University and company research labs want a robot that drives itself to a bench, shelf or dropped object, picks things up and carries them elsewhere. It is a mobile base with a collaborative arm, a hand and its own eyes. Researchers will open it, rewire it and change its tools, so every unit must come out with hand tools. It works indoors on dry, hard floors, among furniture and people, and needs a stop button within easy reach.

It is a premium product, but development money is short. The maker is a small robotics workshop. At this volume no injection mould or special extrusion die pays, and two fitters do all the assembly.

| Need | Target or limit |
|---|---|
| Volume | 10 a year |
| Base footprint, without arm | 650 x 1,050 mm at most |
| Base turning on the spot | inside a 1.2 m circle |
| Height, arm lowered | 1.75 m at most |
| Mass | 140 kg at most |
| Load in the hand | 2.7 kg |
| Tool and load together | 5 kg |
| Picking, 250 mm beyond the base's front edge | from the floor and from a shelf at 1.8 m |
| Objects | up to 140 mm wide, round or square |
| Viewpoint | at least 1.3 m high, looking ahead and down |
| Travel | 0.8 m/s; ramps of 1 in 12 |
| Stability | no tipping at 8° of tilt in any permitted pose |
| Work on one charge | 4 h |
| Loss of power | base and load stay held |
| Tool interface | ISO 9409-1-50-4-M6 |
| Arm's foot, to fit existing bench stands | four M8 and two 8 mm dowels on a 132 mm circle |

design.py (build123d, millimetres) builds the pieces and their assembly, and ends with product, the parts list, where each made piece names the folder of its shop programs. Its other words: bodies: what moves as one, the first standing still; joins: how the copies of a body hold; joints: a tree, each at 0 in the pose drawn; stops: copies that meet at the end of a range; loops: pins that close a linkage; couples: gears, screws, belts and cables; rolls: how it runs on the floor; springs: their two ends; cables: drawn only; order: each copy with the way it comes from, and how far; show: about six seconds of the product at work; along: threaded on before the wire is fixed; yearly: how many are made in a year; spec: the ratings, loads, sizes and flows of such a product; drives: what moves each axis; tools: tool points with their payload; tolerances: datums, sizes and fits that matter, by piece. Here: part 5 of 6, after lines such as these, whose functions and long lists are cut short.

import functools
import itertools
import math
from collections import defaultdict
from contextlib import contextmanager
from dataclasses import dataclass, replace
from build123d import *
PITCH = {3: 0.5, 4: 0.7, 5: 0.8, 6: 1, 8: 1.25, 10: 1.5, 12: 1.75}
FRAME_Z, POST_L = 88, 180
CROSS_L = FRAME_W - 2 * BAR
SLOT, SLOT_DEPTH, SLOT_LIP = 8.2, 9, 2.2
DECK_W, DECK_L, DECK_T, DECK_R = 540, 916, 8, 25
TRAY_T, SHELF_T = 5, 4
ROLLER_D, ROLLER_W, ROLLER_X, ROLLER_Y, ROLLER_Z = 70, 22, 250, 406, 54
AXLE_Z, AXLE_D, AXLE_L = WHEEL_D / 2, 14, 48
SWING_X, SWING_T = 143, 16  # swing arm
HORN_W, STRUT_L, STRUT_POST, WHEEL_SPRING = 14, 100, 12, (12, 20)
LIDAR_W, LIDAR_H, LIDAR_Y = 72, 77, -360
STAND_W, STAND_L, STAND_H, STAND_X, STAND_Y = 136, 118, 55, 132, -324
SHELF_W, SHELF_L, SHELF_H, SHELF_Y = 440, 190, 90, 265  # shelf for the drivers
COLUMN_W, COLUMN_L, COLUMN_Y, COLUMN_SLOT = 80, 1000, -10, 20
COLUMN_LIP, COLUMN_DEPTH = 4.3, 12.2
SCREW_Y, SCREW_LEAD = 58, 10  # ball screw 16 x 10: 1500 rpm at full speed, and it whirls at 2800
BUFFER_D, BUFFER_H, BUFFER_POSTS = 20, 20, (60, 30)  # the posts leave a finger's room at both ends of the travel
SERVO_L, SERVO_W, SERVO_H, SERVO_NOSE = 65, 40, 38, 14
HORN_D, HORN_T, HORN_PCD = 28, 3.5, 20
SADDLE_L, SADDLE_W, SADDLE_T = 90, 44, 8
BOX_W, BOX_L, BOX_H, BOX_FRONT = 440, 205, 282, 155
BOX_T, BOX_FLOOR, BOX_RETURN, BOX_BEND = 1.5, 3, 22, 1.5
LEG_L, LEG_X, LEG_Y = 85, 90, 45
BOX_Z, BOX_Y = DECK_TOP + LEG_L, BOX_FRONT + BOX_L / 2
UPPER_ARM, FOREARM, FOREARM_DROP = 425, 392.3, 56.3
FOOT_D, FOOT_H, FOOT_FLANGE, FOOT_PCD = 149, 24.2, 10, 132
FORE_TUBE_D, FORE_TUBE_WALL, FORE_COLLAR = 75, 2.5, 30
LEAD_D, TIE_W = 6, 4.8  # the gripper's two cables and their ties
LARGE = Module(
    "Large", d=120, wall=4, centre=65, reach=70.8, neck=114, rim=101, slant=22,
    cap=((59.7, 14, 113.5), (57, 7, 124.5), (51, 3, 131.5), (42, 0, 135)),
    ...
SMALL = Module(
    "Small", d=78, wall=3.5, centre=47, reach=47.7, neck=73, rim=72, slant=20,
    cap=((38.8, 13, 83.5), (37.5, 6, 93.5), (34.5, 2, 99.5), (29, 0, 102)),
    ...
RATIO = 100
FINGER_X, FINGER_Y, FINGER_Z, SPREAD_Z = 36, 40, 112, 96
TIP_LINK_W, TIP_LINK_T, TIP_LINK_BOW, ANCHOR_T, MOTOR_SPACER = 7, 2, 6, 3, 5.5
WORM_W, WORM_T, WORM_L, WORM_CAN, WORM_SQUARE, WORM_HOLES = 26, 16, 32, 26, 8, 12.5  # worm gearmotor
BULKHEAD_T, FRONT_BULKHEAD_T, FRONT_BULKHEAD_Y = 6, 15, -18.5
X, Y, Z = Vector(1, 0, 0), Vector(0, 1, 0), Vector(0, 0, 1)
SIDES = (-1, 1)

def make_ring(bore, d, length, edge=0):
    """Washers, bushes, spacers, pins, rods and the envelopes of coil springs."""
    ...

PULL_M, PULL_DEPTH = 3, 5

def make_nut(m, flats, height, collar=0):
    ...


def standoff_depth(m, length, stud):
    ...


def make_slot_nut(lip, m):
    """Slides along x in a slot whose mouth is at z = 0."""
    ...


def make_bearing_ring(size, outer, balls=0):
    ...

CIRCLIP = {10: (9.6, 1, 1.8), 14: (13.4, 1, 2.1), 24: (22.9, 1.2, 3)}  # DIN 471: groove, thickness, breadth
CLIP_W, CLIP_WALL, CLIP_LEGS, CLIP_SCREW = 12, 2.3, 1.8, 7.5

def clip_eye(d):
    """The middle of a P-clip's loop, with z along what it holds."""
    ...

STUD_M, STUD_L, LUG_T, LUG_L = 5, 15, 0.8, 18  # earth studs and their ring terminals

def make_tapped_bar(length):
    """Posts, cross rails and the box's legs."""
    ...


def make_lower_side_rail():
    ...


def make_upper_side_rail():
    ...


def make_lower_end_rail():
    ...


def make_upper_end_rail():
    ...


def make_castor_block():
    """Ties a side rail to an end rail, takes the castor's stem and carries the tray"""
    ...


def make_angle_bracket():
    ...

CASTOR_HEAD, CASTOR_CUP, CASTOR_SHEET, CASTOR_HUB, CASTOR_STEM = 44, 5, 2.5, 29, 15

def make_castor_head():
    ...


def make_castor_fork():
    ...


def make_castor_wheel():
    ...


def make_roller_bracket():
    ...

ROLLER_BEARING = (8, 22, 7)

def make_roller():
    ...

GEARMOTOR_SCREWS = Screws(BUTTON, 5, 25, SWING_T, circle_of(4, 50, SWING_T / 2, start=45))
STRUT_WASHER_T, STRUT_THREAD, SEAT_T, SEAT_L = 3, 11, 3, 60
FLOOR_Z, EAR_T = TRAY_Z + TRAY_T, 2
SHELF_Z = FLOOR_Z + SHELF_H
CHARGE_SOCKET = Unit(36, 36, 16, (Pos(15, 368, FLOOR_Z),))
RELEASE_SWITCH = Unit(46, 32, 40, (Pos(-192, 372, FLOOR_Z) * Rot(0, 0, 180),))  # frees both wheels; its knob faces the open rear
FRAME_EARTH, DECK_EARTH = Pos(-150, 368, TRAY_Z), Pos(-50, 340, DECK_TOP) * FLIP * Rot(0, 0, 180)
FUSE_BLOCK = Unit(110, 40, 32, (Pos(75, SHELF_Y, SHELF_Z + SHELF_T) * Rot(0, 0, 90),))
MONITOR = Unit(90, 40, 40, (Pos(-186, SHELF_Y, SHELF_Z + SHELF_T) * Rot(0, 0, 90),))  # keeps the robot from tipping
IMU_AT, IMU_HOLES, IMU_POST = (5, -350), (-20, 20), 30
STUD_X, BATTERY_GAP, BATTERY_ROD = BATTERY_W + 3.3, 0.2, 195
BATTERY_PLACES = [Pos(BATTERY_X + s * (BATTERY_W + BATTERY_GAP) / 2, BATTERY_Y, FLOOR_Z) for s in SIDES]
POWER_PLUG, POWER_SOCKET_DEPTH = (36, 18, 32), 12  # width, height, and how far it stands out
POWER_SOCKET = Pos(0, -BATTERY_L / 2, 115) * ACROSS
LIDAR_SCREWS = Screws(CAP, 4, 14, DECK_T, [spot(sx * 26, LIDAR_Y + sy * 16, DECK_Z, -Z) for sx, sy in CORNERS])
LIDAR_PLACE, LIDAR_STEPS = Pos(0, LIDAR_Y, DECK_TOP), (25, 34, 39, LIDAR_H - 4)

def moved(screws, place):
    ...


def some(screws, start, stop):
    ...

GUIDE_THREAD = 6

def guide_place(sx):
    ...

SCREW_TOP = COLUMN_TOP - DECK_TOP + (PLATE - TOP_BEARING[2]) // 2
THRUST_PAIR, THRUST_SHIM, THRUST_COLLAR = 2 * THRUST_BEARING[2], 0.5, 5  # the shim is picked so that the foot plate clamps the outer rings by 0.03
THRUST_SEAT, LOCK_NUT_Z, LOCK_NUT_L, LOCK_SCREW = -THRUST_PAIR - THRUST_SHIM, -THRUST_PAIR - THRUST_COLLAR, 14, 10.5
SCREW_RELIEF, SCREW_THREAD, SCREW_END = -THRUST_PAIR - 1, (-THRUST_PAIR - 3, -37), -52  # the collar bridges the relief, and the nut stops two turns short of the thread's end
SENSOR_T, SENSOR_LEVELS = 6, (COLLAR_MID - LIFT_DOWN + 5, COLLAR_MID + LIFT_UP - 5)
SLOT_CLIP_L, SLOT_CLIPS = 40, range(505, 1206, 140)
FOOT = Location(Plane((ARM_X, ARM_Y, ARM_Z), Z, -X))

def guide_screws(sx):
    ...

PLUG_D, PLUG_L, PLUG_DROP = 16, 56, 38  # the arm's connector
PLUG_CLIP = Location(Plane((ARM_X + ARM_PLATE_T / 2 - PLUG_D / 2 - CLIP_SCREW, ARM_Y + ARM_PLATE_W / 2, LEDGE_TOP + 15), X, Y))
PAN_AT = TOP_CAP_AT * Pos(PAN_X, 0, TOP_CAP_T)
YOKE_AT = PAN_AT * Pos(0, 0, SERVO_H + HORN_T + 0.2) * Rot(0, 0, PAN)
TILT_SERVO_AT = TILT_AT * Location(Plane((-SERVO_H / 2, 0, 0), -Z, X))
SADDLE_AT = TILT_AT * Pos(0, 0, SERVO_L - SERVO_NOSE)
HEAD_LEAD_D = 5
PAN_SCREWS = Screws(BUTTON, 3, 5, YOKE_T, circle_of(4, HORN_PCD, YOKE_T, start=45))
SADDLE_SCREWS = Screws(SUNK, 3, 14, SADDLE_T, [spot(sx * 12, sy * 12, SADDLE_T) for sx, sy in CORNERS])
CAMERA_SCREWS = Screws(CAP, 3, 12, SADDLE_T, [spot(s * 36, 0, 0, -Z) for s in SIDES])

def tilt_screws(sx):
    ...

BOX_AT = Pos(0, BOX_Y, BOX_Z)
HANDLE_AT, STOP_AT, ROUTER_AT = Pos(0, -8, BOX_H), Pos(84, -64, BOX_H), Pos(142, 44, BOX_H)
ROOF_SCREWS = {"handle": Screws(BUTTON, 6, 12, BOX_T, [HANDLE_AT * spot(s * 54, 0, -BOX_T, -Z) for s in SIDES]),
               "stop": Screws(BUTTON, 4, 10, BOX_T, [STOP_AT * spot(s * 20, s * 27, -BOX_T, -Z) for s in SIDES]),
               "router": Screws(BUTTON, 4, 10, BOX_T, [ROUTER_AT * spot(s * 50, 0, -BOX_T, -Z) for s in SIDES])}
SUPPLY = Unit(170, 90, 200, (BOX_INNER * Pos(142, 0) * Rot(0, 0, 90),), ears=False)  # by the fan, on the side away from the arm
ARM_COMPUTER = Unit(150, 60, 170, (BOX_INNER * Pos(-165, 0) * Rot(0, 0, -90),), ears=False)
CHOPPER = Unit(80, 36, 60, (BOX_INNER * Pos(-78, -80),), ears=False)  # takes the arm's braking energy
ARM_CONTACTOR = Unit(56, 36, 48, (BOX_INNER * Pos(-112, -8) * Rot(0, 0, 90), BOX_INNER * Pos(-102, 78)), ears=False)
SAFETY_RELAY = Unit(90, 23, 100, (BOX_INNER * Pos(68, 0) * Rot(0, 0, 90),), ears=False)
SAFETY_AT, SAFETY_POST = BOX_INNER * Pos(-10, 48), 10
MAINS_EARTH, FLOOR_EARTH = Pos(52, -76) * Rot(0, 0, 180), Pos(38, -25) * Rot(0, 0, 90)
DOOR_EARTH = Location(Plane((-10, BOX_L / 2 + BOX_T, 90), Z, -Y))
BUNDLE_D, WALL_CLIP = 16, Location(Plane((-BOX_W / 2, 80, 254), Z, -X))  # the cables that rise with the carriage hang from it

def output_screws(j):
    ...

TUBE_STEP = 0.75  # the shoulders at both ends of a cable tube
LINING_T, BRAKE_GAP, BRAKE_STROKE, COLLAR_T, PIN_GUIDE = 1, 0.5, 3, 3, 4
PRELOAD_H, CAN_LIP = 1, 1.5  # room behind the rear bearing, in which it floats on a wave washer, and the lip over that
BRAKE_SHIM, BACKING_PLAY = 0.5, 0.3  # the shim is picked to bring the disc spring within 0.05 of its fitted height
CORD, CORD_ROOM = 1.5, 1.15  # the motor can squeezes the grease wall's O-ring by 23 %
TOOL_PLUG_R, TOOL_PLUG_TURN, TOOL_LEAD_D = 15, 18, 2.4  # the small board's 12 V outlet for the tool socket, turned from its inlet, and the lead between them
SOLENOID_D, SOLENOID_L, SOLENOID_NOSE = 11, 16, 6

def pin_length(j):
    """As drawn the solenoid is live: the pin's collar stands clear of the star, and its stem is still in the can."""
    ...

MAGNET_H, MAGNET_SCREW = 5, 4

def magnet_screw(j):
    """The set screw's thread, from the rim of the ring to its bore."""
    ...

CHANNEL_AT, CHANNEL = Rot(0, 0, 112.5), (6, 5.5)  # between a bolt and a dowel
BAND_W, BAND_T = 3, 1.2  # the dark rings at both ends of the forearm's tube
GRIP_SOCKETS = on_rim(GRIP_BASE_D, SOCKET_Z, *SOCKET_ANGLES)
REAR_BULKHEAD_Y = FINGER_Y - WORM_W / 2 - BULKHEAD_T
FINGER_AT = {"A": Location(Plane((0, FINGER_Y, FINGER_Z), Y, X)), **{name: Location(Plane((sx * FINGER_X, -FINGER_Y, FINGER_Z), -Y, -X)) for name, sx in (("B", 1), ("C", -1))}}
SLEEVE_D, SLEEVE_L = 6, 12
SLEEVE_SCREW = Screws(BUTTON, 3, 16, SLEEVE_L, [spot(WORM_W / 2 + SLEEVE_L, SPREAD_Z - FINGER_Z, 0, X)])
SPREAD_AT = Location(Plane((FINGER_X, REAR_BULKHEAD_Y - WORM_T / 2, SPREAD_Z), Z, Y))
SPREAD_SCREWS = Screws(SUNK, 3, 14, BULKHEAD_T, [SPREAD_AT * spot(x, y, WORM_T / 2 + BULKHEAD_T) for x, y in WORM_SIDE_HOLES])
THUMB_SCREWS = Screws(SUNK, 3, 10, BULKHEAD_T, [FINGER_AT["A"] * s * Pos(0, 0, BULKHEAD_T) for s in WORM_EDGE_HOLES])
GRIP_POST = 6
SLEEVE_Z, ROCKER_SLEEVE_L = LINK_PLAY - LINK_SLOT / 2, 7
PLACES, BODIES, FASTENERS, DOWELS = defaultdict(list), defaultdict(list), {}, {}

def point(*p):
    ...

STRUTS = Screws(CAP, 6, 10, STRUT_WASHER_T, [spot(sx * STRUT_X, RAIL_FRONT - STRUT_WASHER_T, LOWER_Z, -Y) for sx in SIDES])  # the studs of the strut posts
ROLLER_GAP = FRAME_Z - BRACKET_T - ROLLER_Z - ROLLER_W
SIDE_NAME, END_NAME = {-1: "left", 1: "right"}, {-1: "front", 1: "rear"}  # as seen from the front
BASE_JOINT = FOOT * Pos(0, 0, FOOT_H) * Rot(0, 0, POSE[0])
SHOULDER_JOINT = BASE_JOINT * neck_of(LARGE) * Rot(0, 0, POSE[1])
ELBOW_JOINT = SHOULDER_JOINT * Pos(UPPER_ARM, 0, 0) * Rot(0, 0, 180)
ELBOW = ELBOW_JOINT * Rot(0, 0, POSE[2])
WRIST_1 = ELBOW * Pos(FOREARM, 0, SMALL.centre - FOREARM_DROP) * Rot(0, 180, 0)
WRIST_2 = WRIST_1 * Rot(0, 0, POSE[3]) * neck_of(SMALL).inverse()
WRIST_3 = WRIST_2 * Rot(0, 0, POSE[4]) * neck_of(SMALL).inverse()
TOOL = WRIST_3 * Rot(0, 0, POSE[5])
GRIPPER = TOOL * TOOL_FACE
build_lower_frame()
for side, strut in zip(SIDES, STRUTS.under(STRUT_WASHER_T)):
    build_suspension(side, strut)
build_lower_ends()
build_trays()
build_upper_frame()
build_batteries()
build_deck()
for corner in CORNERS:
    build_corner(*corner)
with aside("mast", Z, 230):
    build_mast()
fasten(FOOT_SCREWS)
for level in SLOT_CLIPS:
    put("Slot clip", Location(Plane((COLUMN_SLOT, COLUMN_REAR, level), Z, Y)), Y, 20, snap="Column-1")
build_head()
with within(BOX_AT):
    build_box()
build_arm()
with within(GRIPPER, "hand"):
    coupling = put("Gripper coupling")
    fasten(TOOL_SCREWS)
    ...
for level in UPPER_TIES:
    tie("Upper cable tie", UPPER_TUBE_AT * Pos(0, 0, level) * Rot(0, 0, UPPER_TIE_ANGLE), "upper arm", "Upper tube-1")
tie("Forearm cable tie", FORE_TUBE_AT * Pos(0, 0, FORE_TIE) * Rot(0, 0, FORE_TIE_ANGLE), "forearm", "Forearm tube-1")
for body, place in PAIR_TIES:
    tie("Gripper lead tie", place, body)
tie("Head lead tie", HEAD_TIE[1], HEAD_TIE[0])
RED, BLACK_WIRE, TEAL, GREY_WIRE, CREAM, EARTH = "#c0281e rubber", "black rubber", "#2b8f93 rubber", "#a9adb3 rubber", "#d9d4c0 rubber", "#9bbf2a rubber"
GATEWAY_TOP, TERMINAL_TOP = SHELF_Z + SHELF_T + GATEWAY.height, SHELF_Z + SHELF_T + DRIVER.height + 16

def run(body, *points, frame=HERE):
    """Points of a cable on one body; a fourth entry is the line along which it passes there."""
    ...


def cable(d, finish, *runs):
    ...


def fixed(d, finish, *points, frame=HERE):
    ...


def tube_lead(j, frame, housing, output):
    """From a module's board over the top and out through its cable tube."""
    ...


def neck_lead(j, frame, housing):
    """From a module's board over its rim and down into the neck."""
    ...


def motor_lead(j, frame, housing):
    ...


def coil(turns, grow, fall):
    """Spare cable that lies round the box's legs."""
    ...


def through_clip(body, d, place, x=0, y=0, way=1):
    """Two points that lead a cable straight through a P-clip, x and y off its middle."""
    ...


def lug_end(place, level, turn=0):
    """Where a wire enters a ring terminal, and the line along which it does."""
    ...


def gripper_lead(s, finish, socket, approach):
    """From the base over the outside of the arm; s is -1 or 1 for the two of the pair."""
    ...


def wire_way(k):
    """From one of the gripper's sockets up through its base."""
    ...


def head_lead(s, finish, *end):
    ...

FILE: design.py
def battery_lead(sx, s, *rest):
    """From a pack's plug round its side; s is 1 for the red lead and -1 for the black."""
    x, y, z = (BATTERY_PLACES[sx > 0] * POWER_SOCKET * Pos(0, 0, POWER_PLUG[2])).position
    side = ((222, -285), (231, -190), (224, -125), (222, -60)) if sx > 0 else ((-194, -285), (-199, -190), (-199, -125), (-198, -60))
    return fixed(7, RED if s > 0 else BLACK_WIRE, (x - 8 * sx * s, y, z, Y), (x + 35 * sx, y - 33 - 5 * s, z + 5 * s, X), *[(*p, z + 10 + 7 * s) for p in side], *rest)


def front_feed(rise):
    """From one of the gateway's 12 V outlets along the left side, over the Ethernet cable."""
    return [(-66, SHELF_Y - 50, 240 + rise, Y), *[(x, y, z + rise) for x, y, z in ((-72, 186, 242), (-112, 160, 250), (-190, 120, 240), (-212, 40, 222), (-212, -120, 215), (-211, -245, 201))]]


def branch(d, finish, x0, x1, y, top=TERMINAL_TOP):
    """From the fuse block to a driver or the gateway."""
    return fixed(d, finish, (x0, y, FUSES_TOP, Z), ((x0 + x1) / 2, y, 290, X), (x1, y, top, Z))


def motor_feed(sx, x):
    """Phases, brake and encoder of a wheel in one sheath."""
    top = TERMINAL_TOP
    return cable(8, BLACK_WIRE, run("base", (x, 220, top, Z), (x, 194, top + 26, Y), (x, 168, top, Z), (sx * 100, 150, 195), (sx * 70, 112, 150)),
                 run(f"{SIDE_NAME[sx]} swing", (sx * 45, 85, 115), (sx * 22, 55, 92), (sx * 20, 25, AXLE_Z)))


MODULES = [(LARGE, BASE_JOINT, "shoulder", "carriage"), (LARGE, SHOULDER_JOINT, "upper arm", "shoulder"), (LARGE, ELBOW_JOINT, "upper arm", "forearm"),
           (SMALL, WRIST_1, "forearm", "wrist 1"), (SMALL, WRIST_2, "wrist 1", "wrist 2"), (SMALL, WRIST_3, "wrist 2", "hand")]
TUBE_LEADS, NECK_LEADS = [tube_lead(*module) for module in MODULES], [neck_lead(*module[:3]) for module in MODULES]
FUSES_TOP, MONITOR_TOP = (SHELF_Z + SHELF_T + unit.height for unit in (FUSE_BLOCK, MONITOR))
FINGER_TAIL = FINGER_Z - WORM_L - WORM_CAN

# Rails
#   25.6 V, 100 A: two packs side by side, each with its own 60 A fuse and plug, through the battery switch and its fuse to the inverter and the contactors, in 16 mm2.
#       The switch's fused outlets take the converter (10 A), the charging socket (25 A) and the brake release switch (5 A). The inverter's minus terminal gathers the returns.
#   25.6 V, switched: two contactors in series feed the fuse block. Each servo driver has a 30 A fuse and a pair of 6 mm2 there, the gateway's outlets 10 A and 1.5 mm2.
#       Each driver has one cable to its motor (left wheel, lift, right wheel) with phases, brake and encoder; the lift's driver also reads the two limit sensors.
#   25.6 V, 2 A, ahead of the contactors: the brake release switch feeds the release inputs of both wheels' drivers, so the base can be pushed while the stop is down.
#       Its breaking contacts lie in the safe torque off chain, so nothing drives meanwhile. With no power at all, levers free the wheels and a key winds the lift.
#   12 V, 10 A: the converter feeds the gateway and the base computer. The gateway's fused 12 V outlets feed the lidar, the network switch and the stability monitor, each by its own lead.
#       Lidar, gateway and base computer have Ethernet to the switch; the inertial sensor takes 5 V and USB from the base computer.
#       A further Ethernet lead joins the switch to the motion computer, which bridges to the router.
#       The stability monitor reads lift and wheels on the drivers' bus and the joints on the arm's; its two contacts lie in series with the stop button's.
#   230 V, 6.5 A: the inverter feeds the box's supply through the key switch. Its earth goes to studs on bare seats of the rear tray, the deck and the box's floor,
#       and from there to the supply; a strap earths the door, the serrated slot nuts the rails, and the key switch's nut bears on bare sheet.
#   48 V, 25 A, and 12 V, 5 A: the box's supply. 12 V feeds the motion computer, the router and the fan. 48 V passes the safety board's 25 A fuse and the two arm contactors
#       to the chopper, and runs with the bus from board to board: in 2.5 mm2 PTFE to the elbow, and behind that board's 8 A fuse in 1 mm2 to the wrists.
#       All six joints at rated torque and full speed draw 23 A, one large joint at its peak 16 A; the motion computer keeps the sum under 25.
#       The motion computer is the master of the arm's bus: one lead joins it to the pair in the arm's cable, another to the pair in the stability monitor's.
#       Each joint board drives its motor and its brake solenoid, and reads its code disc and magnet ring.
#   12 V, 0.6 A, and bus: the last wrist's board feeds the tool socket from a plug of its own, in 0.25 mm2 PTFE. Its converter limits a short to 1.5 A.
#   24 V, 3 A, and bus: the grey and the teal cable run from the gateway to the gripper's board, which drives its four motors and reads their encoders.
#       The gateway also feeds the head servos (12 V, bus) and the camera (USB).
#   12 V, 1 A: the safety board's own converter feeds the stop circuit.
# The stop button's two contacts go to the safety relay. Its instant contacts tell both computers to brake every axis by its motor; a second later its delayed contacts
# drop the drivers' safe torque off and all four contactors, and the brakes close on standing shafts. It starts again only when the reset button is pressed and let go,
# and only if the contactors' mirror contacts, all in series, show that none has welded.
# Wires that run together are drawn as one cable, and their small plugs are left out
CABLES = [
    # batteries, fuses, contactors and drivers
    battery_lead(1, 1, (216, 40, 240), (210, 120, 200), (192, 165, 182), (176, 198, 153)),
    battery_lead(1, -1, (208, 30, 222), (185, 108, 180), (130, 138, 140), (0, 140, 133), (-110, 142, 134), (-160, 160, 150), (-180, 190, 160, Y)),
    battery_lead(-1, 1, (-192, 40, 244), (-170, 112, 195), (-120, 150, 144), (0, 152, 134), (110, 150, 140), (150, 168, 170), (164, 198, 153)),
    battery_lead(-1, -1, (-200, 40, 222), (-200, 110, 195), (-194, 160, 168), (-192, 190, 160, Y)),
    fixed(7, RED, (170, 250, 153), (166, 268, 184), (152, 295, 196), (142, 316, 181)),
    fixed(7, RED, (132, 320, 181), (110, 320, 198), (88, 320, 181)),
    fixed(7, RED, (80, 342, 168), (82, 372, 192), (86, 376, 250), (86, 345, 282), (86, 313, FUSES_TOP, Z)),
    fixed(7, BLACK_WIRE, (-100, 340, 165), (-96, 372, 192), (-70, 378, 250), (10, 366, 280), (58, 340, 280), (66, 313, FUSES_TOP, Z)),
    *[branch(5, finish, x0, x1, y - 10 * k) for x0, x1, y in ((66, -88, 300), (86, 172, 280), (86, 42, 260)) for k, finish in enumerate((RED, BLACK_WIRE))],
    *[branch(3, finish, 66, -52, y, GATEWAY_TOP) for finish, y in ((RED, 282), (BLACK_WIRE, 277))],
    fixed(7, RED, (168, 235, 153), (140, 250, 184), (90, 268, 180), (45, 270, 165)),
    fixed(4, RED, (184, 240, 140), (215, 290, 135), (224, 335, 130), (226, 356, 152), (224, 335, 174), (222, 312, 152), (220, 333, 134), (218, 352, 154), (216, 325, 180), (205, 250, 192), (140, 205, 185), (110, 205, 155)),
    fixed(4, BLACK_WIRE, (90, 205, 155), (70, 207, 178), (45, 210, 180)),
    motor_feed(-1, -88),
    motor_feed(1, 172),
    fixed(8, BLACK_WIRE, (42, 220, 262, Z), (42, 194, 288, Y), (42, 168, 262, Z), (20, 130, 190), (8, 88, 160)),
    *[fixed(3, BLACK_WIRE, (42, 243 + 2 * s, TERMINAL_TOP), (13 + 2 * s, 262, 300), (4 * s, BOX_Y + 10, 335), (10 * s, 240, 384), (16 * s, 150, 396), (18 * s, 72, 405), (COLUMN_SLOT * s, 44, 442), *end)
      for s, end in ((-1, [(-COLUMN_SLOT, 33, 462, Z), (-COLUMN_SLOT, 33, SENSOR_LEVELS[0] - 9, Z)]),
                     (1, [*[(COLUMN_SLOT, 22.5, z, Z) for z in (SLOT_CLIPS[0] - SLOT_CLIP_L / 2, SLOT_CLIPS[-1] + SLOT_CLIP_L / 2)], (COLUMN_SLOT, 33, SENSOR_LEVELS[1] - 9, Z)]))],
    fixed(3, GREY_WIRE, (125, 342, 160), (112, 384, 186), (92, 386, 260), (52, 340, 296), (42, 310, TERMINAL_TOP, Z)),  # safe torque off, from driver to driver
    *[fixed(3, GREY_WIRE, (42, 310, TERMINAL_TOP, Z), ((42 + x) / 2, 312, 302, X), (x, 310, TERMINAL_TOP, Z)) for x in (-88, 172)],
    # charging, and earth
    fixed(4, RED, (20, 368, FLOOR_Z + CHARGE_SOCKET.height, Z), (48, 376, 160), (130, 374, 150), (188, 335, 150), (186, 282, 168), (172, 257, 153)),
    fixed(4, BLACK_WIRE, (10, 368, FLOOR_Z + CHARGE_SOCKET.height, Z), (-6, 366, 160), (-50, 360, 168), (-80, 340, 165)),
    fixed(3, EARTH, lug_end(FRAME_EARTH, TRAY_T), (-120, 366, 129), (-112, 356, 142), (-118, 340, 150)),
    fixed(3, EARTH, lug_end(DECK_EARTH, DECK_T), (-90, 344, 318), (-125, 372, 280), (-134, 374, 200), (-128, 340, 160)),
    fixed(3, EARTH, (-172, 190, 182), (-170, 166, 204), (-156, 166, 258), (-84, 222, 286), (-20, 268, 303), (-13, BOX_Y + 10, 340), (-11, BOX_Y - 22, 400), (-10, BOX_Y - 38, 432), (-2, BOX_Y - 56, 443), (14, BOX_Y - 72, 433),
          lug_end(BOX_AT * MAINS_EARTH, BOX_FLOOR)),
    fixed(3, EARTH, lug_end(MAINS_EARTH, BOX_FLOOR + LUG_T, -150), (76, -62, 10), (86, -58, 26), (97, -56, 40), frame=BOX_AT),
    fixed(3, EARTH, lug_end(FLOOR_EARTH, BOX_FLOOR), (38, 2, 14), (36, 6, 60), (24, 30, 120), (0, 10, 90), (-14, 40, 56), (-12, 84, 48), lug_end(DOOR_EARTH, BOX_T, 180), frame=BOX_AT),
    # 12 V and signals of the base
    fixed(5, GREY_WIRE, (110, 178, 145), (112, 140, 170), (135, 95, 205), (210, 30, 252), (262, -60, 272), (268, -150, 270), (268, -185, 235), (267, -195, 160), (260, -245, 128), (228, -262, 134),
          (174, -263, 146, X), (68, -263, 146, X), (50, -281, 146, Y), (68, -298.5, 147, X), (87, -298.5, 147, X)),

    fixed(5, BLACK_WIRE, (172, 240, 263), (185, 215, 288), (212, 150, 280), (222, 0, 282), (224, -125, 226), (230, -190, 212), (216, -266, 205), (150, -270, 200), (60, -280, 196), (36, -300, 170), (58, -315.5, 148), (87, -315.5, 147, X)),
    fixed(5, BLACK_WIRE, (87, -332.5, 147, X), (55, -332, 150), (26, -312, 186), (-10, -278, 215), (-60, -280, 200), (-35, -284, 165), (-5, -292, 190), (-45, -296, 212), (-105, -288, 175), (-114, -292, 148), (-116, -316, 141)),
    fixed(5, GREY_WIRE, (-184, -316, 141), (-186, -294, 150), (-205, -285, 200), (-190, -290, 270), (-110, -298, 292), (-28, -302, 302), (0, LIDAR_Y + 56, 334, Z), (0, LIDAR_Y + 36, 354, Y)),
    fixed(4, GREY_WIRE, (87, -349.5, 147, X), (66, -349.5, 148), (42, -350, 158), (IMU_AT[0] + 7, IMU_AT[1], 157, X)),  # the inertial sensor's USB lead
    fixed(3, GREY_WIRE, *front_feed(7), (-204, -280, 240), (-184, -286, 278), (-110, -293, 297), (-26, -296, 306), (5.5, LIDAR_Y + 58, 334, Z), (8, LIDAR_Y + 36, 352, Y)),  # 12 V to the lidar
    fixed(3, BLACK_WIRE, *front_feed(12), (-215, -292, 182), (-222, -324, 152), (-200, -338, 145, X)),  # and to the switch
    fixed(5, GREY_WIRE, (-60, SHELF_Y - 50, 240, Y), (-68, 186, 242), (-112, 160, 250), (-190, 120, 240), (-212, 40, 222), (-212, -120, 215), (-211, -255, 200), (-176, -280, 166), (-167, -298, 145), (-167, -316, 141, Y)),
    fixed(4, RED, (-46, SHELF_Y - 50, 232, Y), (-42, 178, 230), (-34, 155, 210), (-12, 160, 178), (45, 164, 152), (75, 178, 145)),
    # stability monitor: 12 V, the drivers' bus, and the arm's bus with the two contacts for the safety relay
    fixed(3, RED, (-62, SHELF_Y + 50, 246, Y), (-76, 345, 254), (-122, 353, 258), (-170, 342, 254), (-186, SHELF_Y + 45, 246, Y)),
    fixed(3, GREY_WIRE, (-88, 236, TERMINAL_TOP, Z), (-135, 240, 292, X), (-182, 240, MONITOR_TOP, Z)),
    fixed(4, GREY_WIRE, (-186, 268, MONITOR_TOP, Z), (-158, 268, 296), (-80, 262, 308), (-34, 254, 312), (-16, BOX_Y - 4, 338, Z), (-6, BOX_Y - 26, 395), (6, BOX_Y - 32, BOX_Z + 4, Z),
          (14, BOX_Y - 36, BOX_Z + 70), (42, BOX_Y - 22, BOX_Z + 128), (68, BOX_Y - 12, BOX_Z + 103, Z)),
    # brake release: from the battery switch to the release switch, and on to both wheels' drivers
    fixed(4, RED, (180, 257, 153), (196, 286, 172), (198, 338, 158), (140, 386, 140), (20, 394, 134), (-120, 388, 148), (-169, 378, 152, X)),
    fixed(4, BLACK_WIRE, (-192, 372, FLOOR_Z + RELEASE_SWITCH.height, Z), (-186, 374, 230), (-150, 356, 286), (-104, 326, 292), (-88, 316, TERMINAL_TOP, Z)),
    fixed(4, BLACK_WIRE, (-88, 316, TERMINAL_TOP, Z), (-60, 322, 304), (42, 324, 312, X), (144, 322, 304), (172, 316, TERMINAL_TOP, Z)),
    # control box
    fixed(8, BLACK_WIRE, (-160, 190, 175), (-160, 162, 200), (-150, 160, 262), (-80, 215, 292), (-15, 262, 305), (-6, BOX_Y + 6, 340), (-6, BOX_Y - 24, 400), (-4, BOX_Y - 32, 440), (36, 200, 570), (115, 178, 668), (192, 172, BOX_Z + 262, X)),
    fixed(8, BLACK_WIRE, (192, -85, 256, X), (155, -72, 244), (142, -62, 203, Z), frame=BOX_AT),
    fixed(6, RED, (97, 70, 60, X), (40, 72, 66), (-35, 52, 56), (-63, 34, 15, Z), frame=BOX_AT),
    fixed(6, RED, (-30, 15, 15, Z), (-42, 8, 62), (-88, -12, 82), (-112, -22, 51, Z), frame=BOX_AT),
    fixed(6, RED, (-112, 6, 51, Z), (-114, 42, 76, Y), (-116, 78, 51, Z), frame=BOX_AT),
    fixed(4, RED, (-96, 86, 51, Z), (-92, 50, 104), (-72, -40, 104), (-66, -80, 63, Z), frame=BOX_AT),
    fixed(4, RED, (97, 0, 150, X), (0, 0, 140), (-135, 0, 130, X), frame=BOX_AT),
    fixed(4, GREY_WIRE, (-135, 25.5, 88, X), (-40, 64, 92), (26, 62, 52), (42, 62, 15, Z), frame=BOX_AT),
    *[fixed(2, finish, (194, 40 + 3 * s, 240, X), (176, 46 + 3 * s, 228), (170, 50 + 3 * s, 203, Z), frame=BOX_AT) for finish, s in ((RED, 1), (BLACK_WIRE, -1))],
    fixed(5, GREY_WIRE, (-165, 44, 173, Z), (-120, 44, 232), (90, 44, 236), (142, 44, 272, Z), (142, 44, BOX_H + 4, Z), frame=BOX_AT),
    # motion computer: bus to the arm's cable, bus to the stability monitor's cable, Ethernet to the switch
    fixed(4, GREY_WIRE, (-135, 8.5, 88, X), (-108, 18, 101), (-104, 55, 93), (-89, 73, 72), (-86, 74, 51, Z), frame=BOX_AT),
    fixed(4, GREY_WIRE, (-135, -8.5, 88, X), (-100, -12, 114), (-40, -14, 126), (38, -12, 134), (68, -12, 103, Z), frame=BOX_AT),
    cable(5, GREY_WIRE, run("base", (-135, -25.5, 88, X), (-80, -44, 80), (-23, -45, 42), (0, -41, 2, Z), frame=BOX_AT),
          run("base", (-7, BOX_Y - 35, 385), (-7, BOX_Y - 16, 332, Z), (-26, 226, 302), (-70, 167, 276), *front_feed(19)[2:], (-164, -276, 184), (-150, -297, 150), (-150, -316, 141, Y))),
    # stop circuit: button, reset, relay to board, coils and mirror contacts in the box and in the base
    fixed(5, BLACK_WIRE, (68, -30, 103, Z), (76, -52, 200), (84, -64, 270), (84, -64, BOX_H + 20), frame=BOX_AT),
    fixed(3, BLACK_WIRE, (150, 80, 240, Y), (128, 56, 222), (84, 30, 212), (68, 30, 103, Z), frame=BOX_AT),
    fixed(4, BLACK_WIRE, (68, 10, 103, Z), (44, 16, 126), (14, 20, 80), (10, 20, 15, Z), frame=BOX_AT),
    *[fixed(3, BLACK_WIRE, (-2, 42 + y / 8, 15, Z), (-30, 40 + y / 5, 42), (x + 16, y, 32), (x, y, 30, X), frame=BOX_AT) for x, y in ((-94, 8), (-74, 72))],
    fixed(4, BLACK_WIRE, (-10, BOX_Y + 20, BOX_Z + 15), (-4, BOX_Y + 2, BOX_Z + 36), (6, BOX_Y - 24, BOX_Z + 10), (7, BOX_Y - 22, 395), (7, BOX_Y + 6, 340), (20, 290, 312), (70, 355, 308), (112, 378, 240), (128, 368, 185), (138, 342, 168)),
    # arm
    fixed(9, BLACK_WIRE, (-86, 74, 51, Z), (-62, 42, 96), (-24, -14, 70), (-4, -56, 34), (0, -BOX_L / 2 + 14, 28, Y), (0, -BOX_L / 2 - 10, 28, Y), frame=BOX_AT),
    cable(9, BLACK_WIRE, run("base", (0, BOX_FRONT - 10, BOX_Z + 28, Y), (0, BOX_FRONT - 25, BOX_Z + 28, Y), (30, 101, 440, X), (100, 125, 415), *coil(3, 5, 11)[:-3], (-120, 384, 354), (-200, 404, 398), (-230, 406, 500), (-233, 392, 630)),
          through_clip("base", BUNDLE_D, BOX_AT * WALL_CLIP, 0, -3.5),
          run("base", (-231, 292, 630), (-236, 312, 520), (-238, 322, 410), (-238, 260, 357), (-234, 150, 357), (-214, 82, 378), (-178, 60, 462)),
          run("carriage", (0, 0, -PLUG_DROP, Z), frame=PLUG_CLIP * clip_eye(PLUG_D))),
    fixed(7, CREAM, (4, BOX_Y + 8, BOX_Z + 15, Z), (4, BOX_Y - 14, BOX_Z + 37, Y), (4, BOX_Y - 36, BOX_Z + 15, Z), (4, BOX_Y - 36, BOX_Z, Z), (40, 190, 398), (130, 178, 402), (185, 255, 402), (218, 300, 378), (238, 262, 350), (200, 195, 345), (110, 245, 345), (30, BOX_Y - 6, 356, X), (6, BOX_Y - 6, 332, Z), (-18, 245, 302), (-52, 243, 287), (-67, 243, GATEWAY_TOP, Z)),
    cable(LARGE.cable, BLACK_WIRE, TUBE_LEADS[0], run("carriage", *[(r, 0, CHANNEL[1] / 2, X) for r in (17, FOOT_D / 2)], frame=FOOT * CHANNEL_AT),
          run("carriage", (0, 0, PLUG_L - PLUG_DROP, Z), frame=PLUG_CLIP * clip_eye(PLUG_D))),
    cable(LARGE.cable, BLACK_WIRE, NECK_LEADS[0], TUBE_LEADS[1][-2::-1]),
    cable(LARGE.cable, BLACK_WIRE, NECK_LEADS[1], NECK_LEADS[2][::-1]),
    cable(SMALL.cable, BLACK_WIRE, TUBE_LEADS[2], run("forearm", (13, 0, -42), (52, 0, -FOREARM_DROP), (200, 0, -FOREARM_DROP), frame=ELBOW), NECK_LEADS[3][::-1]),
    cable(SMALL.cable, BLACK_WIRE, TUBE_LEADS[3][:-1], NECK_LEADS[4][::-1]),
    cable(SMALL.cable, BLACK_WIRE, TUBE_LEADS[4][:-1], NECK_LEADS[5][::-1]),
    cable(TOOL_LEAD_D, BLACK_WIRE, TUBE_LEADS[5], run("hand", (0, 0, -9, Z), (-11, 0, -20, X), (-30, 0, -20, X), frame=TOOL)),
    *[motor_lead(*module[:3]) for module in MODULES],
    # gripper
    gripper_lead(1, TEAL, GRIP_SOCKETS[1], [(57, 218, 1), (52, 180, 2), (54, 140, -22), (68, 95, -36), (96, 62, -26), (102, 48, 2)]),
    gripper_lead(-1, GREY_WIRE, GRIP_SOCKETS[0], [(52, 216, -4), (46, 180, -2), (48, 135, -27), (58, 85, -36), (88, 45, -24), (100, 26, 2)]),
    cable(2, RED, run("hand", *wire_way(0), (38, 9, 40), (31, 3, 44), (22, 6, 40), frame=GRIPPER)),
    cable(2, GREY_WIRE, run("hand", *wire_way(1), (19, 35, 37), (-15, 35, 36), (-35, 31, 38), (-43, 18, 41), (-34, 5, 44), (-21, 7, 39), frame=GRIPPER)),
    cable(2, BLACK_WIRE, run("hand", (0, FINGER_Y, FINGER_TAIL, Z), (9, FINGER_Y, FINGER_TAIL - 9), (33, 36, 46), (45, 24, 52), (43, 7, 64), (33, 2, 73), (23, 7, 74), frame=GRIPPER)),
    cable(2, BLACK_WIRE, run("hand", (FINGER_X - WORM_L - WORM_CAN, REAR_BULKHEAD_Y - WORM_T / 2, SPREAD_Z, X), (-31, 9, 91), (-31, 3, 81), (-23, 7, 74), frame=GRIPPER)),
    *[cable(2, BLACK_WIRE, run(f"cradle {letter}", (sx * FINGER_X, -FINGER_Y, FINGER_TAIL, Z), (sx * 28, -38, FINGER_TAIL - 8), frame=GRIPPER),
            run("hand", (sx * 17, -29, 52), (sx * 14, -17, 60), (sx * 12, -4, 65), (sx * 8, 7, 74), frame=GRIPPER)) for letter, sx in (("B", 1), ("C", -1))],
    # head
    head_lead(1, TEAL, run("head yoke", (2, 40, 1420)), run("head", (0, 52, -20), (0, 42, 18), (0, 9, SADDLE_T + 18, Y), frame=SADDLE_AT)),
    head_lead(-1, GREY_WIRE, run("base", (-10, 24, 1388), (-12, 10, 1386))),
    cable(3, BLACK_WIRE, run("base", (SERVO_NOSE - SERVO_L, -8, 14, X), (-66, -8, 20), (-76, -2, 38), (-66, 20, 48), (-38, 44, 52), frame=PAN_AT),
          run("head yoke", (10, 50, 30), frame=YOKE_AT), run("head", (12, 40, -18), (12, SERVO_W / 2, -6, Y), frame=SADDLE_AT)),
]

# ================================================================ pieces
ALLOY, PROFILE, CASTING = "aluminium 6061-T6", "aluminium 6063-T6", "aluminium A356"
SHEET, STAINLESS, ACETAL, RUBBER = "steel DC01", "stainless steel 304", "acetal (POM)", "rubber NBR"
BLACK, BRIGHT, STEEL, ZINC = "#1d1e21 anodised aluminium", "aluminium", "steel", "zinc steel"
ARM_GREY, CAP_BLUE, BOX_GREY = "#77787c paint", "#8db4d2 paint", "#63666b paint"
WHITE, ORANGE, BOARD_GREEN = "#e8e6dc plastic", "#e07b26 paint", "#1f6b3a plastic"
CASTOR = "swivel castor 75 x 25 with stem M10 x 15, offset 24, rubber, 60 kg"
GEARMOTOR = "brushless planetary gear motor 24 V 200 W, 30 to 1, with encoder and power-off brake with latching hand release"
WHEEL = "wheel 180 x 50, solid rubber on aluminium, 4 holes on 46"
BATTERY = "battery pack LiFePO4 25.6 V 40 Ah, with protection board, thermistor, 60 A fuse and finger-safe plug"
SERVO_DRIVER = "servo driver 24 V, 25 A, 60 A peak, CAN, with brake output, brake release input and safe torque off"
LIDAR = "scanning lidar 270 degrees, 30 m, 12 V 8 W, Ethernet"
BALL_SCREW = f"ball screw and nut 16 x {SCREW_LEAD}, thread {SCREW_TOP} long, 10.8 kN"
LIFT_MOTOR = "servo motor 60 frame, 24 V 400 W, 1.27 N m, shaft 14 x 30, with encoder and power-off brake"
THRUST_SET = "angular contact ball bearing 7001, 12 x 28 x 8, sealed, matched for light preload back to back"
PAN_SERVO, TILT_SERVO = "bus servo 12 V 6 N m with ears", "bus servo 12 V 6 N m with idler"
STOP = "emergency stop station, two breaking contacts"
WORM_MOTOR = "worm gear motor 24 V 10 W, self-locking, hardened wheel, 4 N m, hollow square output, with encoder"


def made(material, finish):
    return {"material": material, "finish": finish}


def bought(name, grams, finish=STEEL, threads=(), **more):
    return {"bought": name, "grams": grams, "finish": finish, **({"threads": threads} if threads else {}), **more}


def thread(m, z0, z1, male=False, pitch=0):
    return [{"male": male, "d": m, "pitch": pitch or PITCH[m], "from": [0, 0, z0], "to": [0, 0, z1]}]


def holes(screws, depth):
    """The tapped holes of a bought unit that these screws go into."""
    return [{"male": False, "d": screws.m, "pitch": PITCH[screws.m], "from": point(mouth.position), "to": point(end.position)}
            for mouth, end in zip(screws.under(screws.grip), screws.under(screws.grip + depth))]


def standoff(m, length, stud=0):
    depth = standoff_depth(m, length, stud)
    lower = thread(m, 0, -stud, male=True) if stud else thread(m, 0, depth)
    return bought(f"hexagon standoff M{m} x {length}, {'male' if stud else 'female'}-female, steel", round(0.021 * m * m * length + 0.3, 1), ZINC, lower + thread(m, length, length - depth))


def guide_threads(side):
    return holes(guide_screws(side).on(guide_place(side)), GUIDE_THREAD)


def circlip(d):
    return bought(f"external circlip DIN 471 {d} x {CIRCLIP[d][1]}", round(0.0032 * d * d, 1), "blackened steel", flexible=True, material="spring steel")


def lined_clip(d):
    return bought(f"P-clip {d} x {CLIP_W} with rubber liner, for M5", 7, ZINC)


def snap_bush(hole, grams):
    return bought(f"nylon cable bush (grommet) for a {hole} mm hole", grams, "black plastic")


def wave_washer(bore, d, sheet, height, free, newtons):
    return bought(f"wave spring washer {bore} x {d}, {free} high, {newtons} N at {height}", round(0.0062 * (d * d - bore * bore) * sheet, 1), "blackened steel", flexible=True, material="spring steel")


def disc_spring(bore, d, sheet, height, free, newtons):
    return bought(f"clutch disc spring with a flat curve, {d} x {bore} x {sheet}, {free} high, {newtons} N at {height}", round(0.0062 * (d * d - bore * bore) * sheet, 1), "blackened steel",
                  flexible=True, material="spring steel")


def pull_dowel(d, length):
    return bought(f"hardened pull dowel DIN 7979, {d} x {length}, with blind thread M{PULL_M}, no vent flat", round(0.0052 * d * d * length, 1), STEEL, thread(PULL_M, length, length - PULL_DEPTH))


def module_pieces(j, size, gear_grams, motor_grams, watts, brake, preload):
    reducer = f"strain wave reducer {size}, {RATIO} to 1, {j.rated} N m, with crossed roller bearing, input bore {j.wave_seat} H6"
    motor = f"frameless motor {j.stator} x {j.stack}, bore {j.rotor_bore}, 48 V {watts} W"
    solenoid = f"pull solenoid {SOLENOID_D} x {SOLENOID_L} with return spring and pin {round(pin_length(j))} long, stroke {BRAKE_STROKE}, 48 V 1 W"
    pieces = {
        "housing": made(CASTING, ARM_GREY), "cap": made("PA12", CAP_BLUE), "cap gasket": made("foam", "black rubber"), "hub": made(ALLOY, BRIGHT),
        "joint seal": made("felt", "black felt"), "rotor shaft": made("steel C45", STEEL), "motor can": made(ALLOY, BRIGHT), "brake star": made(STAINLESS, STAINLESS),
        "friction ring": made("phosphor bronze", "bronze"), "rotor hub": made(ALLOY, BRIGHT), "lead bush": snap_bush(j.lead + 1, 0.1),
        "disc spring": disc_spring(j.tail + 0.3, *j.spring, *brake), "preload washer": wave_washer(*j.preload, PRELOAD_H, *preload), "brake collar": made("steel C45", "blackened steel"),
        "tube bush": bought(f"polymer clip bush {j.tube} x {j.tube + 2}, dry running", 0.3, "#e8e6dc plastic"),
        "grease wall": made(ALLOY, BRIGHT), "backing ring": made("steel C45", STEEL), "O-ring": {"bought": f"ORING {j.gear - 2 * CORD:g}x{CORD}"},
        "shaft seal": bought("rotary shaft seal {} x {} x {}, one lip, for grease".format(*j.seal), round(j.seal[0] / 10, 1), "black rubber", material=RUBBER),
        "brake shim": bought(f"shim ring {j.tail} x {j.tail + 6} x {BRAKE_SHIM}, steel, from a set in steps of 0.1", round(j.tail / 24, 1)),
        "cable tube": made(ALLOY, BRIGHT), "driver board": made("FR4", BOARD_GREEN),
        "gear case": bought(reducer, gear_grams[0]), "flexspline": bought(reducer, gear_grams[1], STEEL, holes(output_screws(j), 10)), "wave generator": bought(reducer, gear_grams[2]),
        "stator": bought(motor, motor_grams[0], "copper"), "rotor": bought(motor, motor_grams[1]),
        "code disc": bought(f"optical code disc on a press-on hub, bore {j.disc[0]} H6", round(j.tail / 6), "chrome"),
        "magnet ring": bought(f"magnet ring for an absolute encoder, on a hub for a set screw, bore {j.tube - 2 * TUBE_STEP}", 6, "black plastic", holes(magnet_screw(j), 4.5 + TUBE_STEP)),
        "brake solenoid": bought(solenoid, 10), "brake pin": bought(solenoid, 1),
        "board standoff": standoff(3, j.posts[0], 6), "cap standoff": standoff(3, j.posts[1], 6),
    }
    return {f"{j.name} {name}": entry for name, entry in pieces.items()}


PIECES = {
    # base frame
    "Lower side rail": made(PROFILE, BLACK),
    "Upper side rail": made(PROFILE, BLACK),
    "Lower end rail": made(PROFILE, BLACK),
    "Upper end rail": made(PROFILE, BLACK),
    "Cross rail": made(PROFILE, BLACK),
    "Post": made(PROFILE, BLACK),
    "Box leg": made(PROFILE, BLACK),
    "Slot nut M5": bought("T-slot nut, slot 8, M5, for 30 profile, serrated to bite through the anodising", 8, ZINC, thread(5, -0.4, -SLOT_LIP - 4.5)),
    "Slot nut M6": bought("T-slot nut, slot 8, M6, for 30 profile, serrated to bite through the anodising", 8, ZINC, thread(6, -0.4, -SLOT_LIP - 4.5)),
    "Angle bracket": bought("die-cast angle bracket 28 x 28 for 30 profile, aluminium", 20, "black paint"),
    "Castor block": made(ALLOY, BLACK),
    "Castor head": bought(CASTOR, 90, ZINC, thread(10, 0, CASTOR_STEM, male=True)),
    "Castor fork": bought(CASTOR, 150, ZINC),
    "Castor wheel": bought(CASTOR, 110, "#2b2b2b rubber"),
    "Roller bracket": made(ALLOY, BLACK),
    "Roller": made(ACETAL, WHITE),
    "Roller inner spacer": bought("spacer sleeve 8 x 12 x 8, steel", 4),
    "Roller spacer": bought("spacer sleeve 8 x 12 x 6, steel", 3),
    "Lock nut M8": {"bought": "ISO7040 M8"},
    "Bearing 608 inner ring": {"bought": "BEARING 608"},
    "Bearing 608 outer ring": {"bought": "BEARING 608"},
    # wheel units
    "Pivot block": made(ALLOY, BLACK),
    "Swing arm": made(ALLOY, BLACK),
    "Pivot bush": bought("flanged sintered bronze bush 14 x 20 x 14, oiled", 20, "bronze"),
    "Pivot pin": made("steel C45", "blackened steel"),
    "Set screw M5x6": {"bought": "ISO4026 M5x6"},
    "Circlip 10": circlip(10),
    "Circlip 14": circlip(14),
    "Circlip 24": circlip(24),
    "Strut screw": bought("ISO 7379 shoulder screw, 8 x 100 with M6", 46, "blackened steel", thread(6, -STRUT_L, -STRUT_L - STRUT_THREAD, male=True)),
    "Strut post": standoff(6, STRUT_POST, STRUTS.length),
    "Strut washer": bought("washer DIN 7349 M6, 17 x 3", 5),
    "Wheel spring": made("spring steel", ZINC),
    "Spring seat": made(ACETAL, WHITE),
    "Wheel gearmotor": bought(GEARMOTOR, 2100, "black paint", holes(GEARMOTOR_SCREWS, 12)),
    "Wheel gearmotor shaft": bought(GEARMOTOR, 150, STEEL, thread(6, AXLE_L + 1 - SWING_T / 2, AXLE_L - 15 - SWING_T / 2)),
    "Brake release lever": bought(GEARMOTOR, 14, "#c0281e plastic"),
    "Wheel key": bought("parallel key DIN 6885 A 5 x 5 x 20", 4),
    "Wheel hub": made("steel C45", "blackened steel"),
    "Shaft end washer": bought("thick washer 6.4 x 24 x 4, hardened", 13, ZINC),
    "Snap bush 12": snap_bush(12, 0.2),
    "Snap bush 22": snap_bush(22, 1),
    "Snap bush 36": snap_bush(36, 1.2),
    "Snap bush 48": snap_bush(48, 2.5),
    "Wheel rim": bought(WHEEL, 300, "black paint"),
    "Tyre": bought(WHEEL, 850, "#8a8d90 rubber"),
    # trays and what stands on them
    "Front tray": made(ALLOY, BRIGHT),
    "Rear tray": made(ALLOY, BRIGHT),
    "Driver shelf": made(ALLOY, BRIGHT),
    "Computer guard": made(ACETAL, WHITE),
    "Battery bar": made(ALLOY, BLACK),
    "Battery fence": made(ALLOY, BLACK),
    "Battery rod": {"bought": f"ROD M6x{BATTERY_ROD}"},
    "Lock nut M4": {"bought": "ISO10511 M4"},
    "Lock nut M5": {"bought": "ISO7040 M5"},
    "Lock nut M6": {"bought": "ISO7040 M6"},
    "Earth stud": {"bought": f"STUD M{STUD_M}x{STUD_L}"},
    "Ring terminal": bought("ring terminal M5 for 2.5 mm2, serrated, for earth", 1, "tin"),
    "Battery": bought(BATTERY, 8500, "black plastic"),
    "Battery plug": bought(BATTERY, 60, "#8a8d90 plastic"),
    "Network switch": bought("Ethernet switch, 5 ports, 12 V 4 W", 250, "#3c4350 paint"),
    "Base computer": bought("fanless computer with CAN, 12 V 35 W", 650, "black paint"),
    "Inverter": bought("sine inverter 24 V to 230 V 1500 W, with input fuse and residual-current breaker", 3200, BRIGHT),
    "Converter": bought("DC converter 24 V to 12 V 10 A", 300, BRIGHT),
    "Contactor": bought("DC contactor 100 A, coil 12 V 2.4 W, with mirror contact", 350, "black plastic"),
    "Main fuse": bought("battery switch with fuse 100 A and fused outlets of 5, 10 and 25 A", 160, "black plastic"),
    "Fuse block": bought("fuse block with minus bar, 100 A, and four blade fuses: three of 30 A and one of 10 A", 130, "black plastic"),
    "Charging socket": bought("charging socket, two poles, 50 A, finger-safe", 45, "#8a8d90 plastic"),
    "Brake release switch": bought("enclosed selector switch, two positions, one making and two breaking contacts, 24 V 10 A", 80, "black plastic"),
    "Stability monitor": bought("safety controller with two-axis inclinometer, CAN and two relay outputs, 12 V 3 W", 190, "#3c4350 paint"),
    "Gateway": bought("Ethernet gateway for USB and RS-485, with fused 12 V and 24 V outlets, 3 W", 180, "black paint"),
    "Motor driver": bought(SERVO_DRIVER, 350, "black paint"),
    "Motor driver terminals": bought(SERVO_DRIVER, 30, "#3f9a5c plastic"),
    "Inertial sensor": bought("inertial sensor module, 9 axes, USB 5 V", 12, "#2f7d55 plastic"),
    "Guard standoff": standoff(4, STAND_H),
    "Shelf standoff": standoff(4, SHELF_H),
    "Sensor standoff": standoff(3, IMU_POST),
    # deck
    "Deck": made(ALLOY, BLACK),
    "Deck washer": made(ALLOY, BLACK),
    "Lidar base": bought(LIDAR, 170, "black paint", holes(LIDAR_SCREWS.on(LIDAR_PLACE), 8)),
    "Lidar chassis": bought(LIDAR, 70, ORANGE),
    "Lidar window": bought(LIDAR, 110, "black plastic"),
    "Lidar lid": bought(LIDAR, 20, ORANGE),
    # mast
    "Foot plate": made(ALLOY, BLACK),
    "Column": made(PROFILE, BRIGHT),
    "Gusset": made(ALLOY, BLACK),
    "Foot rib": made(ALLOY, BLACK),
    "Gusset spacer": made(ALLOY, BLACK),
    "Column nut M4": bought("T-slot nut, slot 8, M4, for 40 profile", 11, ZINC, thread(4, -0.4, -COLUMN_LIP - 4.5)),
    "Column nut M6": bought("T-slot nut, slot 8, M6, for 40 profile", 10, ZINC, thread(6, -0.4, -COLUMN_LIP - 4.5)),
    "Nut strip": made("mild steel S235", ZINC),
    "Guide rail": bought("profile rail 20 x 960, holes at 60", 2120),
    "Guide block": bought("guide block for profile rail 20, sealed, 17.8 kN", 300, STEEL, guide_threads(1)),
    "Long guide block": bought("long guide block for profile rail 20, sealed, 21.2 kN", 390, STEEL, guide_threads(-1)),
    "Guide shim": made(STAINLESS, STAINLESS),
    "Long guide shim": made(STAINLESS, STAINLESS),
    "Slot clip": bought(f"cable clip for slot 8, {SLOT_CLIP_L} long", 0.6, "#a9adb3 plastic", material="PP", flexible=True),
    "Thrust housing": made(ALLOY, BLACK),
    "Bearing 7001 inner ring": bought(THRUST_SET, 7),
    "Bearing 7001 outer ring": bought(THRUST_SET, 15),
    "Bearing 6000 inner ring": {"bought": "BEARING 6000"},
    "Bearing 6000 outer ring": {"bought": "BEARING 6000"},
    "Ball screw": bought(BALL_SCREW, 1550, STEEL, thread(12, *SCREW_THREAD, male=True, pitch=1)),
    "Ball nut": bought(BALL_SCREW, 190),
    "Bearing lock nut": bought("bearing lock nut M12 x 1, 19 across flats, with radial locking screw", 15, "blackened steel", thread(12, 0, LOCK_NUT_L, pitch=1)),
    "Thrust collar": bought(f"ground spacer ring 12 x 17 x {THRUST_COLLAR}, steel", 4.5),
    "Thrust shim": bought(f"shim ring 24 x 28 x {THRUST_SHIM}, steel, from a set in steps of 0.02", 0.6),
    "Coupler": bought("clamp coupling 10 to 14, 30 x 30, 6 N m", 45, BRIGHT),
    "Lift motor": bought(LIFT_MOTOR, 1700, "black paint"),
    "Lift motor shaft": bought(LIFT_MOTOR, 70),
    "Limit sensor": bought("flat inductive proximity switch, factor 1, 24 V, 4 mm", 10, "black plastic"),
    "Top bracket": made(ALLOY, BLACK),
    "Column cap": made(ALLOY, BLACK),
    # carriage
    "Left cheek": made(ALLOY, BLACK),
    "Right cheek": made(ALLOY, BLACK),
    "Collar front": made(ALLOY, BLACK),
    "Collar rear": made(ALLOY, BLACK),
    "Nut plate": made(ALLOY, BLACK),
    "Ledge": made(ALLOY, BLACK),
    "Arm brace": made(ALLOY, BLACK),
    "Arm plate": made(ALLOY, BLACK),
    "Cleat": made(ALLOY, BLACK),
    "Buffer": bought("rubber buffer 20 x 20 with stud M6 x 10", 14, "black rubber", thread(6, 0, -10, male=True)),
    "Buffer post 60": standoff(6, BUFFER_POSTS[0], 10),
    "Buffer post 30": standoff(6, BUFFER_POSTS[1], 10),
    "P-clip 10": lined_clip(2 * HEAD_LEAD_D),
    "P-clip 12": lined_clip(2 * LEAD_D),
    "P-clip 16": lined_clip(PLUG_D),
    "Arm plug": bought("round cable connector, mated pair, 63 V 30 A and bus", 45, "nickel"),
    # head
    "Pan servo": bought(PAN_SERVO, 120, "black plastic"),
    "Pan horn": bought(PAN_SERVO, 8, BRIGHT, holes(PAN_SCREWS.on(Pos(0, 0, -SERVO_H - HORN_T - 0.2)), HORN_T)),
    "Tilt servo": bought(TILT_SERVO, 120, "black plastic", holes(moved(SADDLE_SCREWS, SADDLE_AT).on(TILT_SERVO_AT), 7)),
    "Tilt horn": bought(TILT_SERVO, 16, BRIGHT, [t for sx in SIDES for t in holes(moved(tilt_screws(sx), YOKE_AT).on(PLACES["Tilt horn"][0]), HORN_T)]),
    "Yoke": made("aluminium 5052-H32", BRIGHT),
    "Camera saddle": made(ACETAL, WHITE),
    "Depth camera": bought("depth camera, USB 5 V 2.5 W", 170, "black plastic", holes(CAMERA_SCREWS.on(Pos(0, 0, SADDLE_T)), 4.7)),
    # control box
    "Box shell": made(SHEET, BOX_GREY),
    "Box floor": made(SHEET, BOX_GREY),
    "Box roof": made(SHEET, BOX_GREY),
    "Box door": made(SHEET, BOX_GREY),
    "Box hatch": made(SHEET, BOX_GREY),
    "Fan grille": made("PA12", "#26272a plastic"),
    "Safety board": made("FR4", BOARD_GREEN),
    "Clinch nut M4": {"bought": "CLINCH M4"},
    "Clinch nut M5": {"bought": "CLINCH M5"},
    "Key switch": bought("key switch 16 mm, 250 V 10 A", 35, "chrome", thread(16, 0, -24, male=True, pitch=1.5)),
    "Reset button": bought("push button 16 mm, one making contact, 12 V", 12, "#2a5fb0 plastic", thread(16, 0, -24, male=True, pitch=1.5)),
    "Cable gland": {"bought": "GLAND M16", "finish": "nickel"},
    "Panel nut M16": bought("panel nut M16 x 1.5", 5, "nickel", thread(16, 0, 4, pitch=1.5)),
    "Fan": bought("fan 120 x 25, 12 V 3 W", 160, "black plastic"),
    "Handle": bought("bridge handle 132, M6 inserts", 70, "black plastic", holes(ROOF_SCREWS["handle"].on(HANDLE_AT), 13)),
    "Stop base": bought(STOP, 70, "#4a4c50 plastic", holes(ROOF_SCREWS["stop"].on(STOP_AT), 10)),
    "Stop lid": bought(STOP, 50, "#e3b520 plastic"),
    "Stop collar": bought(STOP, 30, "black plastic"),
    "Stop button": bought(STOP, 15, "#c0281e plastic"),
    "Router": bought("wireless router 12 V 6 W", 200, WHITE, holes(ROOF_SCREWS["router"].on(ROUTER_AT), 10)),
    "Arm supply": bought("enclosed power supply 230 V to 48 V 1200 W and 12 V 60 W, fused", 3100, BRIGHT, holes(SUPPLY.screws.on(SUPPLY.places[0]), 7)),
    "Arm computer": bought("motion computer 12 V 25 W", 1200, "black paint", holes(ARM_COMPUTER.screws.on(ARM_COMPUTER.places[0]), 7)),
    "Brake chopper": bought("brake chopper with resistor, 48 V 100 W", 220, BRIGHT, holes(CHOPPER.screws.on(CHOPPER.places[0]), 7)),
    "Arm contactor": bought("DC contactor 30 A 72 V, coil 12 V 1.2 W, with mirror contact", 120, "black plastic", holes(some(ARM_CONTACTOR.screws, 0, 2).on(ARM_CONTACTOR.places[0]), 7)),
    "Safety relay": bought("safety relay 12 V 2 W, two channels, monitored reset, feedback loop, instant and delayed contacts", 220, "#e3b520 plastic",
                           holes(SAFETY_RELAY.screws.on(SAFETY_RELAY.places[0]), 7)),
    "Safety board standoff": standoff(3, SAFETY_POST),
    # arm
    "Arm foot": made(ALLOY, BRIGHT),
    "Upper tube": made(ALLOY, BRIGHT),
    "Upper tube end": made(ALLOY, BRIGHT),
    "Elbow": made(CASTING, ARM_GREY),
    "Forearm tube": made(ALLOY, BRIGHT),
    "Forearm tube end": made(ALLOY, ARM_GREY),
    "Tool flange": made(ALLOY, BRIGHT),
    "Forearm band": bought(f"flat rubber ring {FORE_TUBE_D - 3} x {BAND_W}, stretched on", 1, "black rubber"),
    **{f"Pull dowel {d}x{length}": pull_dowel(d, length) for d, length in (LARGE.pin, SMALL.pin)},
    "Grooved pin 4x8": bought("solid grooved pin ISO 8740, 4 x 8", 0.8),
    "Set screw M3x4": bought("set screw M3 x 4 with a nylon tip, for thin tubes", 0.2, "blackened steel", thread(3, 0, -MAGNET_SCREW, male=True)),
    "Upper cable tie": bought("nylon strap 4.8 x 370, drawn closed", 2, "black plastic", material="PA6"),
    "Forearm cable tie": bought("nylon strap 4.8 x 300, drawn closed", 2, "black plastic", material="PA6"),
    "Gripper lead tie": bought("nylon strap 2.5 x 100, drawn closed and trimmed", 0.2, "black plastic", material="PA6", flexible=True),

    "Head lead tie": bought("nylon strap 2.5 x 80, drawn closed and trimmed", 0.2, "black plastic", material="PA6", flexible=True),
    "Socket M8": bought("panel socket M8 with its plug, 8 poles, 2 A", 9, "nickel", thread(8, 0, -8, male=True, pitch=1)),
    "Sealing screw": bought("sealing cap screw M3 x 8, with an O-ring under its head", 0.8, STAINLESS, thread(3, 0, -8, male=True)),
    "Bearing 6806 inner ring": bought("ball bearing 6806-2RS, 30 x 42 x 7", 9),
    "Bearing 6806 outer ring": bought("ball bearing 6806-2RS, 30 x 42 x 7", 17),
    "Bearing 6805 inner ring": {"bought": "BEARING 6805"},
    "Bearing 6805 outer ring": {"bought": "BEARING 6805"},
    "Bearing 6804 inner ring": {"bought": "BEARING 6804"},
    "Bearing 6804 outer ring": {"bought": "BEARING 6804"},
    "Bearing 6802 inner ring": {"bought": "BEARING 6802"},
    "Bearing 6802 outer ring": {"bought": "BEARING 6802"},
    # gripper
    "Gripper coupling": made(ALLOY, BLACK),
    "Gripper base": made(ALLOY, BLACK),
    "Gripper shell": made("PA12", "#222326 plastic"),
    "Palm": made(ALLOY, BLACK),
    "Front bulkhead": made(ALLOY, BLACK),
    "Rear bulkhead": made(ALLOY, BLACK),
    "Cradle": made("steel C45", "blackened steel"),
    "Proximal phalanx": made(ALLOY, BLACK),
    "Medial phalanx": made(ALLOY, BLACK),
    "Distal phalanx": made(ALLOY, BLACK),
    "Crank": made(STAINLESS, STAINLESS),
    "Drive link": made(STAINLESS, "blackened steel"),
    "Curl link": made(STAINLESS, "blackened steel"),
    "Rocker plate": made(STAINLESS, "blackened steel"),
    "Rocker sleeve": bought(f"spacer sleeve 4.1 x 5 x {ROCKER_SLEEVE_L}, steel", 0.4),
    "Tip lever": made(STAINLESS, "blackened steel"),
    "Tip collar": made("steel C45", "blackened steel"),
    "Tip spring": made("spring steel", ZINC),
    "Tip link": made(STAINLESS, "blackened steel"),
    "Spread link": made(STAINLESS, STAINLESS),
    "Finger spring": made("spring steel", ZINC),
    "Long pad": made(RUBBER, "black rubber"),
    "Short pad": made(RUBBER, "black rubber"),
    "Tip pad": made(RUBBER, "#b9bcc0 rubber"),
    "Palm pad": made(RUBBER, "black rubber"),
    "Gripper board": made("FR4", BOARD_GREEN),
    "Anchor plate": made(STAINLESS, "blackened steel"),
    "Link pin": made("steel C45", "blackened steel"),
    "Worm gearmotor": bought(WORM_MOTOR, 125, STEEL, holes(THUMB_SCREWS.on(FINGER_AT["A"]), 5) + holes(SPREAD_SCREWS.on(SPREAD_AT), WORM_T) + holes(SLEEVE_SCREW, 5)),
    "Worm gearmotor output": bought(WORM_MOTOR, 18),
    "Spread motor output": bought(WORM_MOTOR, 21),
    "Cradle bush": bought(f"wrapped bush 14 x 16 x {FRONT_BULKHEAD_T}, PTFE on bronze", 5, "bronze"),
    "Motor spacer": bought(f"spacer sleeve 3.2 x 6 x {MOTOR_SPACER}, steel", 0.5),
    "Finger sleeve": bought(f"spacer sleeve 3.2 x {SLEEVE_D} x {SLEEVE_L}, steel", 2),
    "Gripper board standoff": standoff(3, GRIP_POST, 6),
    **module_pieces(LARGE, 25, (880, 440, 150), (334, 120), 430, (1.9, 520), (2.5, 60)),
    **module_pieces(SMALL, 14, (270, 150, 35), (113, 49), 155, (1.05, 150), (2, 30)),
    **{name: bought(f"hardened dowel pin ISO 8734, {d} x {length}", round(0.0062 * d * d * length, 1)) for name, (d, length) in DOWELS.items()},
    **FASTENERS,
}
for name, entry in PIECES.items():
    if "bought" not in entry:
        entry["folder"] = name.lower().replace(" ", "_")

if __name__ == "__main__":
    assembly = Compound(children=[
        *[place * make_lower_side_rail() for place in PLACES["Lower side rail"]],  # Lower side rail
        *[place * make_upper_side_rail() for place in PLACES["Upper side rail"]],  # Upper side rail
        *[place * make_lower_end_rail() for place in PLACES["Lower end rail"]],  # Lower end rail
        *[place * make_upper_end_rail() for place in PLACES["Upper end rail"]],  # Upper end rail
        *[place * make_tapped_bar(CROSS_L) for place in PLACES["Cross rail"]],  # Cross rail
        *[place * make_tapped_bar(POST_L) for place in PLACES["Post"]],  # Post
        *[place * make_tapped_bar(LEG_L) for place in PLACES["Box leg"]],  # Box leg
        *[place * make_slot_nut(SLOT_LIP, 5) for place in PLACES["Slot nut M5"]],  # Slot nut M5
        *[place * make_slot_nut(SLOT_LIP, 6) for place in PLACES["Slot nut M6"]],  # Slot nut M6
        *[place * make_angle_bracket() for place in PLACES["Angle bracket"]],  # Angle bracket
        *[place * make_castor_block() for place in PLACES["Castor block"]],  # Castor block
        *[place * make_castor_head() for place in PLACES["Castor head"]],  # Castor head
        *[place * make_castor_fork() for place in PLACES["Castor fork"]],  # Castor fork
        *[place * make_castor_wheel() for place in PLACES["Castor wheel"]],  # Castor wheel
        *[place * make_roller_bracket() for place in PLACES["Roller bracket"]],  # Roller bracket
        *[place * make_roller() for place in PLACES["Roller"]],  # Roller
        *[place * make_ring(8.1, 12, ROLLER_W - 2 * ROLLER_BEARING[2]) for place in PLACES["Roller inner spacer"]],  # Roller inner spacer
        *[place * make_ring(8.1, 12, ROLLER_GAP) for place in PLACES["Roller spacer"]],  # Roller spacer
        *[place * make_nut(8, 13, 6.8, 2.4) for place in PLACES["Lock nut M8"]],  # Lock nut M8
        *[place * make_bearing_ring(ROLLER_BEARING, False) for place in PLACES["Bearing 608 inner ring"]],  # Bearing 608 inner ring
        *[place * make_bearing_ring(ROLLER_BEARING, True) for place in PLACES["Bearing 608 outer ring"]],  # Bearing 608 outer ring
